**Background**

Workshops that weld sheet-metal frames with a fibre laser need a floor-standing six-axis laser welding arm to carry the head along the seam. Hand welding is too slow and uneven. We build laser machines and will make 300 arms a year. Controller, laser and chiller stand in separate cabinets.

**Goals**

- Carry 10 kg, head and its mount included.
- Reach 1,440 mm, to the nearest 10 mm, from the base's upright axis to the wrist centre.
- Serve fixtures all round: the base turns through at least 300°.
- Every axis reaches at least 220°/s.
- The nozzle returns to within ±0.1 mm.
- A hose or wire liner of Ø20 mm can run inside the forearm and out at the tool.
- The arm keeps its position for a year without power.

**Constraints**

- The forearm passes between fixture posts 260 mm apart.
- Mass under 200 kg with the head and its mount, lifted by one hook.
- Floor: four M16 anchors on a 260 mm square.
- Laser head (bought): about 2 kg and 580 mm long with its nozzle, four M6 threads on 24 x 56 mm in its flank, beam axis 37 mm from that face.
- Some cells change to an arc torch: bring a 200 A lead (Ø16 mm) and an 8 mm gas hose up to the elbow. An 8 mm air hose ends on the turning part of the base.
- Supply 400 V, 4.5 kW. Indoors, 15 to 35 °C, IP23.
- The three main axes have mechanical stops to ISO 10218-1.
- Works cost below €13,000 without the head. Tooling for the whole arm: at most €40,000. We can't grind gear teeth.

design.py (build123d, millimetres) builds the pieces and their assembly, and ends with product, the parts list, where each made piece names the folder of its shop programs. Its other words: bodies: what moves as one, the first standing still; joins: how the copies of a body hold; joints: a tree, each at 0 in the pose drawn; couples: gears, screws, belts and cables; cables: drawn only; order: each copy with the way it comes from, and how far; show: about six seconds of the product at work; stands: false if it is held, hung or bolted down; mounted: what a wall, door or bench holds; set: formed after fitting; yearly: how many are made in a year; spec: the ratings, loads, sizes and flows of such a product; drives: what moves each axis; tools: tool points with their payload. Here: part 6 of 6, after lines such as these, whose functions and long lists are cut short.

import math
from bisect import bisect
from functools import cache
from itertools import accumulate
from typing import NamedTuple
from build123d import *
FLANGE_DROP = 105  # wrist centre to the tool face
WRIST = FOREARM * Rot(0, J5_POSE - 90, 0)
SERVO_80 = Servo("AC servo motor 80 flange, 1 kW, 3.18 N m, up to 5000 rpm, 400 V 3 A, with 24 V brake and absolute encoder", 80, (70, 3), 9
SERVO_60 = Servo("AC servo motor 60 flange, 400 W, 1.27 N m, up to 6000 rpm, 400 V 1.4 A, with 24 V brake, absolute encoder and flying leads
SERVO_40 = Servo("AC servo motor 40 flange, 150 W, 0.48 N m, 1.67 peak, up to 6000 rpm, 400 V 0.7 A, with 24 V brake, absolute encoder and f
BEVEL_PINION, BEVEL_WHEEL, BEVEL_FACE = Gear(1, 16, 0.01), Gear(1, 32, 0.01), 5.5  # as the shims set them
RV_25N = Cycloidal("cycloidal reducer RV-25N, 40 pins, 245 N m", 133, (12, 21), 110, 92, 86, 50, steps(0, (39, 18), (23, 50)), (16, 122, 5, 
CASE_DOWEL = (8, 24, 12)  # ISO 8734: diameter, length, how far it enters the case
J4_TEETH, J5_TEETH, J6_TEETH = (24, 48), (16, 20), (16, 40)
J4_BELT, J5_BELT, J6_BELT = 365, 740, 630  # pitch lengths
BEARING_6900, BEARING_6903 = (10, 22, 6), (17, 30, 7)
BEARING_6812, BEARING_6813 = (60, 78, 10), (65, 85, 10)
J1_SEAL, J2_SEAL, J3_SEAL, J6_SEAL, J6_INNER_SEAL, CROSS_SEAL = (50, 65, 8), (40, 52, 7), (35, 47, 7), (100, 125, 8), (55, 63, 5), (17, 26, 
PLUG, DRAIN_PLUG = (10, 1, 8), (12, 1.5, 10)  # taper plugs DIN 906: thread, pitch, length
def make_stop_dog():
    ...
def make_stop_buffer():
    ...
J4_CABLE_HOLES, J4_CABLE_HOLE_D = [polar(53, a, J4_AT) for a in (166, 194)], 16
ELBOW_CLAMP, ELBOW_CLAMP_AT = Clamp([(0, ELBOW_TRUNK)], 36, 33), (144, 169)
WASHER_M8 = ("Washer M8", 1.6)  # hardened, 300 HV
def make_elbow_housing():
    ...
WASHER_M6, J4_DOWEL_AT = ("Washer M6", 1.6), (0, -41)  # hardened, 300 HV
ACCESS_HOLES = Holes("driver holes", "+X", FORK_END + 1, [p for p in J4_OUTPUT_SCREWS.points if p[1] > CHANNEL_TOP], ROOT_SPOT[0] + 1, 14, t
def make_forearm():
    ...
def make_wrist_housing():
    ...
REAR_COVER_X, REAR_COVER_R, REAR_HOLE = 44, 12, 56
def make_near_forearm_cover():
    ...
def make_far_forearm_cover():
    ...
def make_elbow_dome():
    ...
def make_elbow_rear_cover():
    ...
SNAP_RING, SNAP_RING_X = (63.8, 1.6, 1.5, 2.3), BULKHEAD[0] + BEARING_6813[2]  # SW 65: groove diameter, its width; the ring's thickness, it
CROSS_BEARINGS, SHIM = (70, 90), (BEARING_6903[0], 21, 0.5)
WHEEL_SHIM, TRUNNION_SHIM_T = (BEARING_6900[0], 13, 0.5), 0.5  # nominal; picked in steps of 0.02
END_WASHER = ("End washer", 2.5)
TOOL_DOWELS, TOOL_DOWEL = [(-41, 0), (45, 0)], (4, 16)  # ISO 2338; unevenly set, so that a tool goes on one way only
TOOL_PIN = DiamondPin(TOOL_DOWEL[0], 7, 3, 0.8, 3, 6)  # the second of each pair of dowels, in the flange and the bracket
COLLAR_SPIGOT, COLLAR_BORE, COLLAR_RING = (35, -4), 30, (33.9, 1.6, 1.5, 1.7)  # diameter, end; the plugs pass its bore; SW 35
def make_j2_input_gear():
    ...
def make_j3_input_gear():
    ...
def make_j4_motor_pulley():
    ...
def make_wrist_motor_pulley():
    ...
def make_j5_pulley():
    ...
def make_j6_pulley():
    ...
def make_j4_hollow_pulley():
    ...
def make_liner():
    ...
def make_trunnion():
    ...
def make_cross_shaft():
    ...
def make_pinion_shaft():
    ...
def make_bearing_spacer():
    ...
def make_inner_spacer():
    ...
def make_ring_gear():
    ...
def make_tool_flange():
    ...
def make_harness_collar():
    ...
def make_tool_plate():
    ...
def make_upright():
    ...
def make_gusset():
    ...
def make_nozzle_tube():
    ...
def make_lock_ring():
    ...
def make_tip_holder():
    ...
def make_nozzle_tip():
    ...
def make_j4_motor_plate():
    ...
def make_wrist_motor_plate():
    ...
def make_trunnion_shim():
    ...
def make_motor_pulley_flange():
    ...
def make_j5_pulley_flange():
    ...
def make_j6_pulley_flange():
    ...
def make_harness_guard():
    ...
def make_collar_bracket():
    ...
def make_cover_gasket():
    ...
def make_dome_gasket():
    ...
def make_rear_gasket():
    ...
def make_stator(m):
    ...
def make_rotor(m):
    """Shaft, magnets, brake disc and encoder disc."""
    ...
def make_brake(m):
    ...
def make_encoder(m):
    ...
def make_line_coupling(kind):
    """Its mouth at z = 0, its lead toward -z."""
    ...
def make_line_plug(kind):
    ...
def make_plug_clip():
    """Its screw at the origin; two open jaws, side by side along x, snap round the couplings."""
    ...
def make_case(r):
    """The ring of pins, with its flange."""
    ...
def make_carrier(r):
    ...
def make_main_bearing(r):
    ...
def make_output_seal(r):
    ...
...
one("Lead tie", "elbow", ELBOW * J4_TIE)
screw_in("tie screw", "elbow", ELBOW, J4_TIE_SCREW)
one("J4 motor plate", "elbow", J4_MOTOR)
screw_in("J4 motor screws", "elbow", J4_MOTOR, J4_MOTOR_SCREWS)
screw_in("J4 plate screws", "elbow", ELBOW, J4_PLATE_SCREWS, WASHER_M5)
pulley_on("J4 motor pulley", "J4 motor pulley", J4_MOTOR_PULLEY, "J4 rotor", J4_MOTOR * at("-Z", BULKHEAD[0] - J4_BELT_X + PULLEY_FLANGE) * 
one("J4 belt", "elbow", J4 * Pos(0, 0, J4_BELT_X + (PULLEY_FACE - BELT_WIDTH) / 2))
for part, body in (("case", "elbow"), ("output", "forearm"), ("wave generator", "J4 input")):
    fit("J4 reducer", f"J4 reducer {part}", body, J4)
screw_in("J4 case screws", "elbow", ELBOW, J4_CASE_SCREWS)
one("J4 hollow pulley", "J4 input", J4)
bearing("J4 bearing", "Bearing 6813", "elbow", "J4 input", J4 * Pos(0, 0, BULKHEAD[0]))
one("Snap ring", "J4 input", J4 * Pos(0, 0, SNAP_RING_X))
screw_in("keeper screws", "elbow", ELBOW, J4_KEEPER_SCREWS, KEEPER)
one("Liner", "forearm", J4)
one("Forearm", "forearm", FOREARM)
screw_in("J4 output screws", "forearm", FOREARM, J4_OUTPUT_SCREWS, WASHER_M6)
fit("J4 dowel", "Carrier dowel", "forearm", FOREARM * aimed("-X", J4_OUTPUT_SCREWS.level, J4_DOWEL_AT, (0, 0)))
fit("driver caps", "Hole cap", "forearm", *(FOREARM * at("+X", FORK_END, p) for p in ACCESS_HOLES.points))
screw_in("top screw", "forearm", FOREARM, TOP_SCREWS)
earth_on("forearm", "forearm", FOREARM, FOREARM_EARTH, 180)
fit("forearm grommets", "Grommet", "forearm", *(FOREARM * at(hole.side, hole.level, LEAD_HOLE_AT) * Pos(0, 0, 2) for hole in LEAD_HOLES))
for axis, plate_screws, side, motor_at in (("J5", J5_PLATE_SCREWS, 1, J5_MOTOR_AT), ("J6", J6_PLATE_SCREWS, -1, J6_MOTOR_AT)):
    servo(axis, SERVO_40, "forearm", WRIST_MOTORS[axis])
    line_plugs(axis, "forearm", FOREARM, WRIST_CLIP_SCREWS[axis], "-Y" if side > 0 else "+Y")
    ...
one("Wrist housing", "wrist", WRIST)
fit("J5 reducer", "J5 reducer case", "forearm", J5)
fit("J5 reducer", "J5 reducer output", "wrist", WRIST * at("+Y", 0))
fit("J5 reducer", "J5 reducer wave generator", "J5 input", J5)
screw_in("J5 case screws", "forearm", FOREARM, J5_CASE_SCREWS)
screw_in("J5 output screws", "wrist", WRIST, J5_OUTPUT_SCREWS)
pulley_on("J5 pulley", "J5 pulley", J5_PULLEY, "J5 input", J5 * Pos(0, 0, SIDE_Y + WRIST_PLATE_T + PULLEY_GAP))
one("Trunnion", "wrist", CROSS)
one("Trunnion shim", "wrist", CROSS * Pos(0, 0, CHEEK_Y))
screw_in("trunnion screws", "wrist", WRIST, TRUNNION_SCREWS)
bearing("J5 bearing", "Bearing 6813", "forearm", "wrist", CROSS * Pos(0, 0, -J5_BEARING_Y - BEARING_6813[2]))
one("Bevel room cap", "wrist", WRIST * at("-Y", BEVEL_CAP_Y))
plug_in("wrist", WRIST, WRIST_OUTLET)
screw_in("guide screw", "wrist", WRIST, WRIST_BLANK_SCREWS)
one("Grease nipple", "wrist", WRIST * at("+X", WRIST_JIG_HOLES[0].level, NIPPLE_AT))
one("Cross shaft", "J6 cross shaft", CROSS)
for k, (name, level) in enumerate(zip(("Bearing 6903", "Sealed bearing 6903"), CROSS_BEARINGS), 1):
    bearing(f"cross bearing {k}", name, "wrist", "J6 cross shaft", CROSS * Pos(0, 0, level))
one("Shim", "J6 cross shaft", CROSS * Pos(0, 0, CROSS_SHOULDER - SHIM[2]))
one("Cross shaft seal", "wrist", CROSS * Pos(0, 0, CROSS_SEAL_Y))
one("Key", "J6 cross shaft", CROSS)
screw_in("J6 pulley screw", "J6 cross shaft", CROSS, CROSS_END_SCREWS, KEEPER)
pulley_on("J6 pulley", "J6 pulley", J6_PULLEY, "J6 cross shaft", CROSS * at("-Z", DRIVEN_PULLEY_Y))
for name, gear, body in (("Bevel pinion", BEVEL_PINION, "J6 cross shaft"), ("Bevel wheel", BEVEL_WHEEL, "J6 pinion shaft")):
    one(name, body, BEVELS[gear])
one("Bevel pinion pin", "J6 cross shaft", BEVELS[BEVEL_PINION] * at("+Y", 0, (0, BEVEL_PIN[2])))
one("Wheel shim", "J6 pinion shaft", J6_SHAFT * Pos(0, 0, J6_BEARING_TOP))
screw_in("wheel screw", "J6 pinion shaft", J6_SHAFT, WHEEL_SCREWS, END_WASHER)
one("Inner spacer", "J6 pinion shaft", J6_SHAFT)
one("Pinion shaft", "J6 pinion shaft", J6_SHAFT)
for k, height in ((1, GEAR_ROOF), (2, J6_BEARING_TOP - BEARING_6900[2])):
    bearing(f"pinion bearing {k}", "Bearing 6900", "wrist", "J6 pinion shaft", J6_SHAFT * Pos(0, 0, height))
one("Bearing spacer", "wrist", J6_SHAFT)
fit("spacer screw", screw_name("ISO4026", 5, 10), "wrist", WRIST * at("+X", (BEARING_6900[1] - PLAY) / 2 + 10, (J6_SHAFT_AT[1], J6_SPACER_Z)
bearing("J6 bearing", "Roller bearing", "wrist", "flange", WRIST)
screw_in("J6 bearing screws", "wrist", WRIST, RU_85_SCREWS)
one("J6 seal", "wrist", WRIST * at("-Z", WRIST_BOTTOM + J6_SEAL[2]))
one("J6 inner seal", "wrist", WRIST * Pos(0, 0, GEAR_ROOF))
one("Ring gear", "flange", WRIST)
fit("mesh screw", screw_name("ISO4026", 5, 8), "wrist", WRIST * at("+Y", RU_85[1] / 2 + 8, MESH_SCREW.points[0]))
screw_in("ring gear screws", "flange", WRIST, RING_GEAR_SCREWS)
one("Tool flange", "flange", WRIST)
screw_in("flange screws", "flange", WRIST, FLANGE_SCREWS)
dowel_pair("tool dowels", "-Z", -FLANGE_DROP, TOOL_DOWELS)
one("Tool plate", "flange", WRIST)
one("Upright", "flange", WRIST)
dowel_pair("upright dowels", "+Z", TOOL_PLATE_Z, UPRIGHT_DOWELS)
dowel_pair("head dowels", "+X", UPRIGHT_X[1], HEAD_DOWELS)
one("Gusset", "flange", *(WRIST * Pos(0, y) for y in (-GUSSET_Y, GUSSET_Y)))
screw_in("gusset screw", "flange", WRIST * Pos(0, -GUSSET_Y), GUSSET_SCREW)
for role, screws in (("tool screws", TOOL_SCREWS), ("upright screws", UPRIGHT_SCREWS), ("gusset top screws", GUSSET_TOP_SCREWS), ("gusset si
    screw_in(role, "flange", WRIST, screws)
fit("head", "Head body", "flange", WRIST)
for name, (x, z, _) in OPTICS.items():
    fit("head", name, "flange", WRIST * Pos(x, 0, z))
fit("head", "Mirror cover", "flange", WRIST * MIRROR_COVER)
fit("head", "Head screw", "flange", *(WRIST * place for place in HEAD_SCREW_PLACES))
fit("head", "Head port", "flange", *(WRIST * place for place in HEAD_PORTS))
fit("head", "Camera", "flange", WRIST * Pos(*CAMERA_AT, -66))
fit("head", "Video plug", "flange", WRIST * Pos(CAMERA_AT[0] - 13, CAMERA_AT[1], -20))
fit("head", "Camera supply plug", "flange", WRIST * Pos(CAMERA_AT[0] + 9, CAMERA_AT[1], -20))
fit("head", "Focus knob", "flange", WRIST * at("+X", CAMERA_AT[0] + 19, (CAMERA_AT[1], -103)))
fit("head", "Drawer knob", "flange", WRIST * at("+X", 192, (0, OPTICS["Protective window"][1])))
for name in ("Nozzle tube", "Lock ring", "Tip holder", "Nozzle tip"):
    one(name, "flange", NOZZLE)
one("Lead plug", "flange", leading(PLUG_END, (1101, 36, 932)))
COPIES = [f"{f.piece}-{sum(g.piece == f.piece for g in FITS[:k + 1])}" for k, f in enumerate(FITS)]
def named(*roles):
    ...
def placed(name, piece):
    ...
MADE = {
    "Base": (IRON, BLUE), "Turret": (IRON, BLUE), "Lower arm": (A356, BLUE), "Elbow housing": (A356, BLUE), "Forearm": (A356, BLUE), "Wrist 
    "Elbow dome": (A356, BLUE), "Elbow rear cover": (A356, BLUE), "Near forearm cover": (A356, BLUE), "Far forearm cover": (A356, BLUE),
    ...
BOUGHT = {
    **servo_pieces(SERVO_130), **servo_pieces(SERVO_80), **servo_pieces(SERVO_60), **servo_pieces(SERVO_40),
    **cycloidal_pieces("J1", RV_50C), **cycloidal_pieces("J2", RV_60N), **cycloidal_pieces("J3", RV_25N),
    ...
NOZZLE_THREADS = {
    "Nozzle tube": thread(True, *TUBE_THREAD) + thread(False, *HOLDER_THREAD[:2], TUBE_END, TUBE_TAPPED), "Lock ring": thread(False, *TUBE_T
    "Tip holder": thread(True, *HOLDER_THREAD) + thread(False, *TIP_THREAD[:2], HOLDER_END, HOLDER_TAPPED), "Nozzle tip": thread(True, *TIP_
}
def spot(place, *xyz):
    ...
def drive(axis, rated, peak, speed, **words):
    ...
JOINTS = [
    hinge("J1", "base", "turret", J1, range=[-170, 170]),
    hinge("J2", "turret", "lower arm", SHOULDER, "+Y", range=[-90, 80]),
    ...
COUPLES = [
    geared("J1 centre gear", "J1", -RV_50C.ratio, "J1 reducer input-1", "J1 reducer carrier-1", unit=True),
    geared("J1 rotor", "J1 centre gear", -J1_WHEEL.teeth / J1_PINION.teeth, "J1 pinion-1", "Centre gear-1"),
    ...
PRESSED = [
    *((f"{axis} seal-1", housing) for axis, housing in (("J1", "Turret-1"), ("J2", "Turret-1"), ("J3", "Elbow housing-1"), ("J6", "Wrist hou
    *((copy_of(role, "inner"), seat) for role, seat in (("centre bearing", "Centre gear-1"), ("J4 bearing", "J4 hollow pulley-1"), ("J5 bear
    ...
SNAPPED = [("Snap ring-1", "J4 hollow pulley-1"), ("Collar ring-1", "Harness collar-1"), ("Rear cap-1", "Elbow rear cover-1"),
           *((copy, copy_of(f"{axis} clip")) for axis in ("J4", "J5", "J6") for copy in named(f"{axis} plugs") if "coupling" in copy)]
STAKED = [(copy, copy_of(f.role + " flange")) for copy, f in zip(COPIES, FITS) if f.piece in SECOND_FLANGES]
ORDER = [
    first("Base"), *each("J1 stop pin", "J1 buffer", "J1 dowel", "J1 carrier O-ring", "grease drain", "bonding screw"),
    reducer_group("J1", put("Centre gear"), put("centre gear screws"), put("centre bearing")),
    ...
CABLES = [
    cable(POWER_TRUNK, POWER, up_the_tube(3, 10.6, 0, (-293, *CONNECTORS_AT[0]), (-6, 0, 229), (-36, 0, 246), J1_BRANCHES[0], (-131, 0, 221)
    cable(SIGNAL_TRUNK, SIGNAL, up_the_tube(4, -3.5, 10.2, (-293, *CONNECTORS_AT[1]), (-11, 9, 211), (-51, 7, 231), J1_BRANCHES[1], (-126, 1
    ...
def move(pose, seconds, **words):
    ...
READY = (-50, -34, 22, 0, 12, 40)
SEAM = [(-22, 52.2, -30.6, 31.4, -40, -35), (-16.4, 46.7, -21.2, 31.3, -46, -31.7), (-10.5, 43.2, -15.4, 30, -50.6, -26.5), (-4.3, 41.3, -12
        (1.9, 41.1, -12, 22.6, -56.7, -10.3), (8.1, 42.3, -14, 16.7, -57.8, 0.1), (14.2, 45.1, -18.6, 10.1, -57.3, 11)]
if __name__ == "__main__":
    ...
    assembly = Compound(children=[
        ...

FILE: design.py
        *placed("Cap screw M8x30", make_screw("ISO4762", 8, 30)),  # Cap screw M8x30
        *placed("Stop dog", make_stop_dog()),  # Stop dog
        *placed("Cap screw M8x45", make_screw("ISO4762", 8, 45)),  # Cap screw M8x45
        *placed("Dog dowel", make_dowel(*CASE_DOWEL[:2])),  # Dog dowel
        *placed("Stop buffer", make_stop_buffer()),  # Stop buffer
        *placed("J2 seal", make_lip_seal(J2_SEAL)),  # J2 seal
        *placed("J2 carrier O-ring", make_o_ring("J2 carrier")),  # J2 carrier O-ring
        *placed("J2 input gear", make_j2_input_gear()),  # J2 input gear
        *placed("Cap screw M6x80", make_screw("ISO4762", 6, 80)),  # Cap screw M6x80
        *placed("Sealing washer", make_washer(6.2, 10, SEALING_WASHER[1])),  # Sealing washer
        *placed("Harness guard", make_harness_guard()),  # Harness guard
        *placed("Edge strip", make_edge_strip()),  # Edge strip
        *placed("Harness clip", make_harness_clip()),  # Harness clip
        *placed("Clinch nut", make_clinch_nut()),  # Clinch nut
        *placed("Washer M5", make_washer(5.3, 10, WASHER_M5[1])),  # Washer M5
        *placed("Cable lug", make_cable_lug()),  # Cable lug
        *placed("Elbow housing", make_elbow_housing()),  # Elbow housing
        *placed("J3 reducer case", make_case(RV_25N)),  # J3 reducer case
        *placed("J3 reducer carrier", make_carrier(RV_25N)),  # J3 reducer carrier
        *placed("J3 reducer main bearing", make_main_bearing(RV_25N)),  # J3 reducer main bearing
        *placed("J3 reducer output seal", make_output_seal(RV_25N)),  # J3 reducer output seal
        *placed("J3 reducer crank", make_crank(RV_25N)),  # J3 reducer crank
        *placed("J3 O-ring", make_o_ring("J3")),  # J3 O-ring
        *placed("Cap screw M5x20", make_screw("ISO4762", 5, 20)),  # Cap screw M5x20
        *placed("Washer M8", make_washer(8.4, 16, WASHER_M8[1])),  # Washer M8
        *placed("J3 seal", make_lip_seal(J3_SEAL)),  # J3 seal
        *placed("J3 carrier O-ring", make_o_ring("J3 carrier")),  # J3 carrier O-ring
        *placed("Servo 80 stator", make_stator(SERVO_80)),  # Servo 80 stator
        *placed("Servo 80 brake", make_brake(SERVO_80)),  # Servo 80 brake
        *placed("Servo 80 encoder", make_encoder(SERVO_80)),  # Servo 80 encoder
        *placed("Servo 80 rotor", make_rotor(SERVO_80)),  # Servo 80 rotor
        *placed("Servo 80 bearing outer ring", make_outer_ring(SERVO_80.bearing)),  # Servo 80 bearing outer ring
        *placed("Servo 80 bearing inner ring", make_inner_ring(SERVO_80.bearing)),  # Servo 80 bearing inner ring
        *placed("J3 input gear", make_j3_input_gear()),  # J3 input gear
        *placed("Cap screw M6x70", make_screw("ISO4762", 6, 70)),  # Cap screw M6x70
        *placed("Cap screw M6x20", make_screw("ISO4762", 6, 20)),  # Cap screw M6x20
        *placed("Elbow clamp", make_clamp(ELBOW_CLAMP)),  # Elbow clamp
        *placed("Cap screw M5x40", make_screw("ISO4762", 5, 40)),  # Cap screw M5x40
        *placed("Dome gasket", make_dome_gasket()),  # Dome gasket
        *placed("Elbow dome", make_elbow_dome()),  # Elbow dome
        *placed("Cap screw M4x16", make_screw("ISO4762", 4, 16)),  # Cap screw M4x16
        *placed("Harness collar", make_harness_collar()),  # Harness collar
        *placed("Collar bracket", make_collar_bracket()),  # Collar bracket
        *placed("Collar ring", make_snap_ring(COLLAR_RING)),  # Collar ring
        *placed("Signal socket", make_fitting(PLUG[0], PLUG[2], 14, (15, 16))),  # Signal socket
        *placed("Hose coupling", make_hose_coupling()),  # Hose coupling
        *placed("Grommet", make_grommet(J4_CABLE_HOLE_D - 4, J4_CABLE_HOLE_D)),  # Grommet
        *placed("Rear gasket", make_rear_gasket()),  # Rear gasket
        *placed("Elbow rear cover", make_elbow_rear_cover()),  # Elbow rear cover
        *placed("Rear cap", make_cap(REAR_HOLE, 7, 2)),  # Rear cap
        *placed("Servo 60 stator", make_stator(SERVO_60)),  # Servo 60 stator
        *placed("Servo 60 brake", make_brake(SERVO_60)),  # Servo 60 brake
        *placed("Servo 60 encoder", make_encoder(SERVO_60)),  # Servo 60 encoder
        *placed("Servo 60 rotor", make_rotor(SERVO_60)),  # Servo 60 rotor
        *placed("Servo 60 bearing outer ring", make_outer_ring(SERVO_60.bearing)),  # Servo 60 bearing outer ring
        *placed("Servo 60 bearing inner ring", make_inner_ring(SERVO_60.bearing)),  # Servo 60 bearing inner ring
        *placed("Plug clip", make_plug_clip()),  # Plug clip
        *placed("Lead tie", make_lead_tie()),  # Lead tie
        *placed("Cap screw M4x10", make_screw("ISO4762", 4, 10)),  # Cap screw M4x10
        *placed("Power line coupling", make_line_coupling("Power")),  # Power line coupling
        *placed("Power line plug", make_line_plug("Power")),  # Power line plug
        *placed("Encoder line coupling", make_line_coupling("Encoder")),  # Encoder line coupling
        *placed("Encoder line plug", make_line_plug("Encoder")),  # Encoder line plug
        *placed("J4 motor plate", make_j4_motor_plate()),  # J4 motor plate
        *placed("J4 motor pulley", make_j4_motor_pulley()),  # J4 motor pulley
        *placed("Set screw M4x4", make_screw("ISO4026", 4, 4)),  # Set screw M4x4
        *placed("J4 belt", make_belt(J4_TEETH, J4_BELT)),  # J4 belt
        *placed("J4 reducer case", make_j4_case()),  # J4 reducer case
        *placed("J4 reducer output", make_j4_output()),  # J4 reducer output
        *placed("J4 reducer wave generator", make_j4_wave_generator()),  # J4 reducer wave generator
        *placed("Cap screw M5x22", make_screw("ISO4762", 5, 22)),  # Cap screw M5x22
        *placed("J4 hollow pulley", make_j4_hollow_pulley()),  # J4 hollow pulley
        *placed("Bearing 6813 outer ring", make_outer_ring(BEARING_6813)),  # Bearing 6813 outer ring
        *placed("Bearing 6813 inner ring", make_inner_ring(BEARING_6813)),  # Bearing 6813 inner ring
        *placed("Snap ring", make_snap_ring(SNAP_RING)),  # Snap ring
        *placed("Keeper washer", make_washer(4.3, 15, KEEPER[1])),  # Keeper washer
        *placed("Liner", make_liner()),  # Liner
        *placed("Forearm", make_forearm()),  # Forearm
        *placed("Cap screw M6x30", make_screw("ISO4762", 6, 30)),  # Cap screw M6x30
        *placed("Washer M6", make_washer(6.4, 12, WASHER_M6[1])),  # Washer M6
        *placed("Hole cap", make_cap(ACCESS_HOLES.d, 6, 2)),  # Hole cap
        *placed("Cap screw M8x10", make_screw("ISO4762", 8, 10)),  # Cap screw M8x10
        *placed("Servo 40 stator", make_stator(SERVO_40)),  # Servo 40 stator
        *placed("Servo 40 brake", make_brake(SERVO_40)),  # Servo 40 brake
        *placed("Servo 40 encoder", make_encoder(SERVO_40)),  # Servo 40 encoder
        *placed("Servo 40 rotor", make_rotor(SERVO_40)),  # Servo 40 rotor
        *placed("Servo 40 bearing outer ring", make_outer_ring(SERVO_40.bearing)),  # Servo 40 bearing outer ring
        *placed("Servo 40 bearing inner ring", make_inner_ring(SERVO_40.bearing)),  # Servo 40 bearing inner ring
        *placed("Wrist motor plate", make_wrist_motor_plate()),  # Wrist motor plate
        *placed("Cap screw M4x12", make_screw("ISO4762", 4, 12)),  # Cap screw M4x12
        *placed("Washer M4", make_washer(4.3, 9, WASHER_M4[1])),  # Washer M4
        *placed("Wrist motor pulley", make_wrist_motor_pulley()),  # Wrist motor pulley
        *placed("Motor pulley flange", make_motor_pulley_flange()),  # Motor pulley flange
        *placed("J5 belt", make_belt(J5_TEETH, J5_BELT)),  # J5 belt
        *placed("Cover gasket", make_cover_gasket()),  # Cover gasket
        *placed("Far forearm cover", make_far_forearm_cover()),  # Far forearm cover
        *placed("J6 belt", make_belt(J6_TEETH, J6_BELT)),  # J6 belt
        *placed("Near forearm cover", make_near_forearm_cover()),  # Near forearm cover
        *placed("Wrist housing", make_wrist_housing()),  # Wrist housing
        *placed("J5 reducer case", make_j5_case()),  # J5 reducer case
        *placed("J5 reducer output", make_j5_output()),  # J5 reducer output
        *placed("J5 reducer wave generator", make_j5_wave_generator()),  # J5 reducer wave generator
        *placed("Cap screw M5x10", make_screw("ISO4762", 5, 10)),  # Cap screw M5x10
        *placed("Cap screw M6x14", make_screw("ISO4762", 6, 14)),  # Cap screw M6x14
        *placed("J5 pulley", make_j5_pulley()),  # J5 pulley
        *placed("J5 pulley flange", make_j5_pulley_flange()),  # J5 pulley flange
        *placed("Trunnion", make_trunnion()),  # Trunnion
        *placed("Trunnion shim", make_trunnion_shim()),  # Trunnion shim
        *placed("Cap screw M4x20", make_screw("ISO4762", 4, 20)),  # Cap screw M4x20
        *placed("Bevel room cap", make_bevel_room_cap()),  # Bevel room cap
        *placed("Grease nipple", make_fitting(6, 6, 7, (5.5, 9))),  # Grease nipple
        *placed("Cross shaft", make_cross_shaft()),  # Cross shaft
        *placed("Bearing 6903 outer ring", make_outer_ring(BEARING_6903)),  # Bearing 6903 outer ring
        *placed("Bearing 6903 inner ring", make_inner_ring(BEARING_6903)),  # Bearing 6903 inner ring
        *placed("Sealed bearing 6903 outer ring", make_outer_ring(BEARING_6903)),  # Sealed bearing 6903 outer ring
        *placed("Sealed bearing 6903 inner ring", make_inner_ring(BEARING_6903)),  # Sealed bearing 6903 inner ring
        *placed("Shim", make_washer(SHIM[0] + 0.1, *SHIM[1:])),  # Shim
        *placed("Cross shaft seal", make_lip_seal(CROSS_SEAL)),  # Cross shaft seal
        *placed("Key", make_key()),  # Key
        *placed("J6 pulley", make_j6_pulley()),  # J6 pulley
        *placed("J6 pulley flange", make_j6_pulley_flange()),  # J6 pulley flange
        *placed("Bevel pinion", make_bevel(BEVEL_PINION, BEVEL_WHEEL, 0)),  # Bevel pinion
        *placed("Bevel wheel", make_bevel(BEVEL_WHEEL, BEVEL_PINION, 0.5)),  # Bevel wheel
        *placed("Bevel pinion pin", make_spring_pin()),  # Bevel pinion pin
        *placed("Wheel shim", make_washer(WHEEL_SHIM[0] + 0.1, *WHEEL_SHIM[1:])),  # Wheel shim
        *placed("End washer", make_washer(4.3, 14, END_WASHER[1])),  # End washer
        *placed("Inner spacer", make_inner_spacer()),  # Inner spacer
        *placed("Pinion shaft", make_pinion_shaft()),  # Pinion shaft
        *placed("Bearing 6900 outer ring", make_outer_ring(BEARING_6900)),  # Bearing 6900 outer ring
        *placed("Bearing 6900 inner ring", make_inner_ring(BEARING_6900)),  # Bearing 6900 inner ring
        *placed("Bearing spacer", make_bearing_spacer()),  # Bearing spacer
        *placed("Set screw M5x10", make_screw("ISO4026", 5, 10)),  # Set screw M5x10
        *placed("Roller bearing outer ring", make_roller_outer()),  # Roller bearing outer ring
        *placed("Roller bearing inner ring", make_roller_inner()),  # Roller bearing inner ring
        *placed("Cap screw M5x18", make_screw("ISO4762", 5, 18)),  # Cap screw M5x18
        *placed("J6 seal", make_lip_seal(J6_SEAL)),  # J6 seal
        *placed("J6 inner seal", make_lip_seal(J6_INNER_SEAL)),  # J6 inner seal
        *placed("Ring gear", make_ring_gear()),  # Ring gear
        *placed("Set screw M5x8", make_screw("ISO4026", 5, 8)),  # Set screw M5x8
        *placed("Button screw M5x16", make_screw("ISO7380", 5, 16)),  # Button screw M5x16
        *placed("Tool flange", make_tool_flange()),  # Tool flange
        *placed("Dowel", make_dowel(*TOOL_DOWEL)),  # Dowel
        *placed("Diamond pin", make_diamond_pin(TOOL_PIN)),  # Diamond pin
        *placed("Tool plate", make_tool_plate()),  # Tool plate
        *placed("Upright", make_upright()),  # Upright
        *placed("Gusset", make_gusset()),  # Gusset
        *placed("Head body", make_head_body()),  # Head body
        *placed("Collimating lens", make_optic("Collimating lens")),  # Collimating lens
        *placed("Focus lens", make_optic("Focus lens")),  # Focus lens
        *placed("Protective window", make_optic("Protective window")),  # Protective window
        *placed("Mirror cover", make_mirror_cover()),  # Mirror cover
        *placed("Head screw", make_head_screw()),  # Head screw
        *placed("Head port", make_knob(9, 8)),  # Head port
        *placed("Camera", make_camera()),  # Camera
        *placed("Video plug", make_camera_plug(7, 30)),  # Video plug
        *placed("Camera supply plug", make_camera_plug(11, 50)),  # Camera supply plug
        *placed("Focus knob", make_knob(30, 12)),  # Focus knob
        *placed("Drawer knob", make_knob(13, 9)),  # Drawer knob
        *placed("Nozzle tube", make_nozzle_tube()),  # Nozzle tube
        *placed("Lock ring", make_lock_ring()),  # Lock ring
        *placed("Tip holder", make_tip_holder()),  # Tip holder
        *placed("Nozzle tip", make_nozzle_tip()),  # Nozzle tip
        *placed("Lead plug", make_lead_plug()),  # Lead plug
    ])

product = {
    "name": "Six-axis laser welding arm",
    "yearly": 300,
    "pieces": {**{name: {"folder": name.lower().replace(" ", "_"), "material": material, "finish": finish, **({"threads": NOZZLE_THREADS[name]} if name in NOZZLE_THREADS else {}),
                         **({"set": True} if name in SECOND_FLANGES else {})} for name, (material, finish) in MADE.items()}, **BOUGHT},
    "bodies": {body: [copy for copy, f in zip(COPIES, FITS) if f.body == body] for body in ["base", *(joint["moves"] for joint in JOINTS)]},
    "joins": [*([*pair, "press"] for pair in PRESSED), *([*pair, "snap"] for pair in SNAPPED), *([*pair, "stake"] for pair in STAKED), *([copy, "Harness guard-1", "clamp"] for copy in named("Edge strip"))],
    "joints": JOINTS,
    "couples": COUPLES,
    "drives": [drive("J1", 490, 1225, 285), drive("J2", 600, 1500, 247), drive("J3", 235, 610, 285), drive("J4", 53, 100, 392), drive("J5", 33, 74, 272), drive("J6", 10, 35, 1353, **{"with": "J5"})],
    "tools": [{"on": "Tool flange-1", "at": spot(WRIST, 0, 0, -FLANGE_DROP), "payload_kg": 10}],
    "cables": CABLES,
    "order": ORDER,
    "show": [move(READY, 0.9), move(SEAM[0], 1.3), *(move(pose, 0.5, steady=True) for pose in SEAM[1:]), move([0] * 6, 1.2)],
    "stands": False,
    "mounted": ["Base-1"],
    "spec": {"grams": 175000, "volts": 400, "watts": 4500, "ip": 23},
}
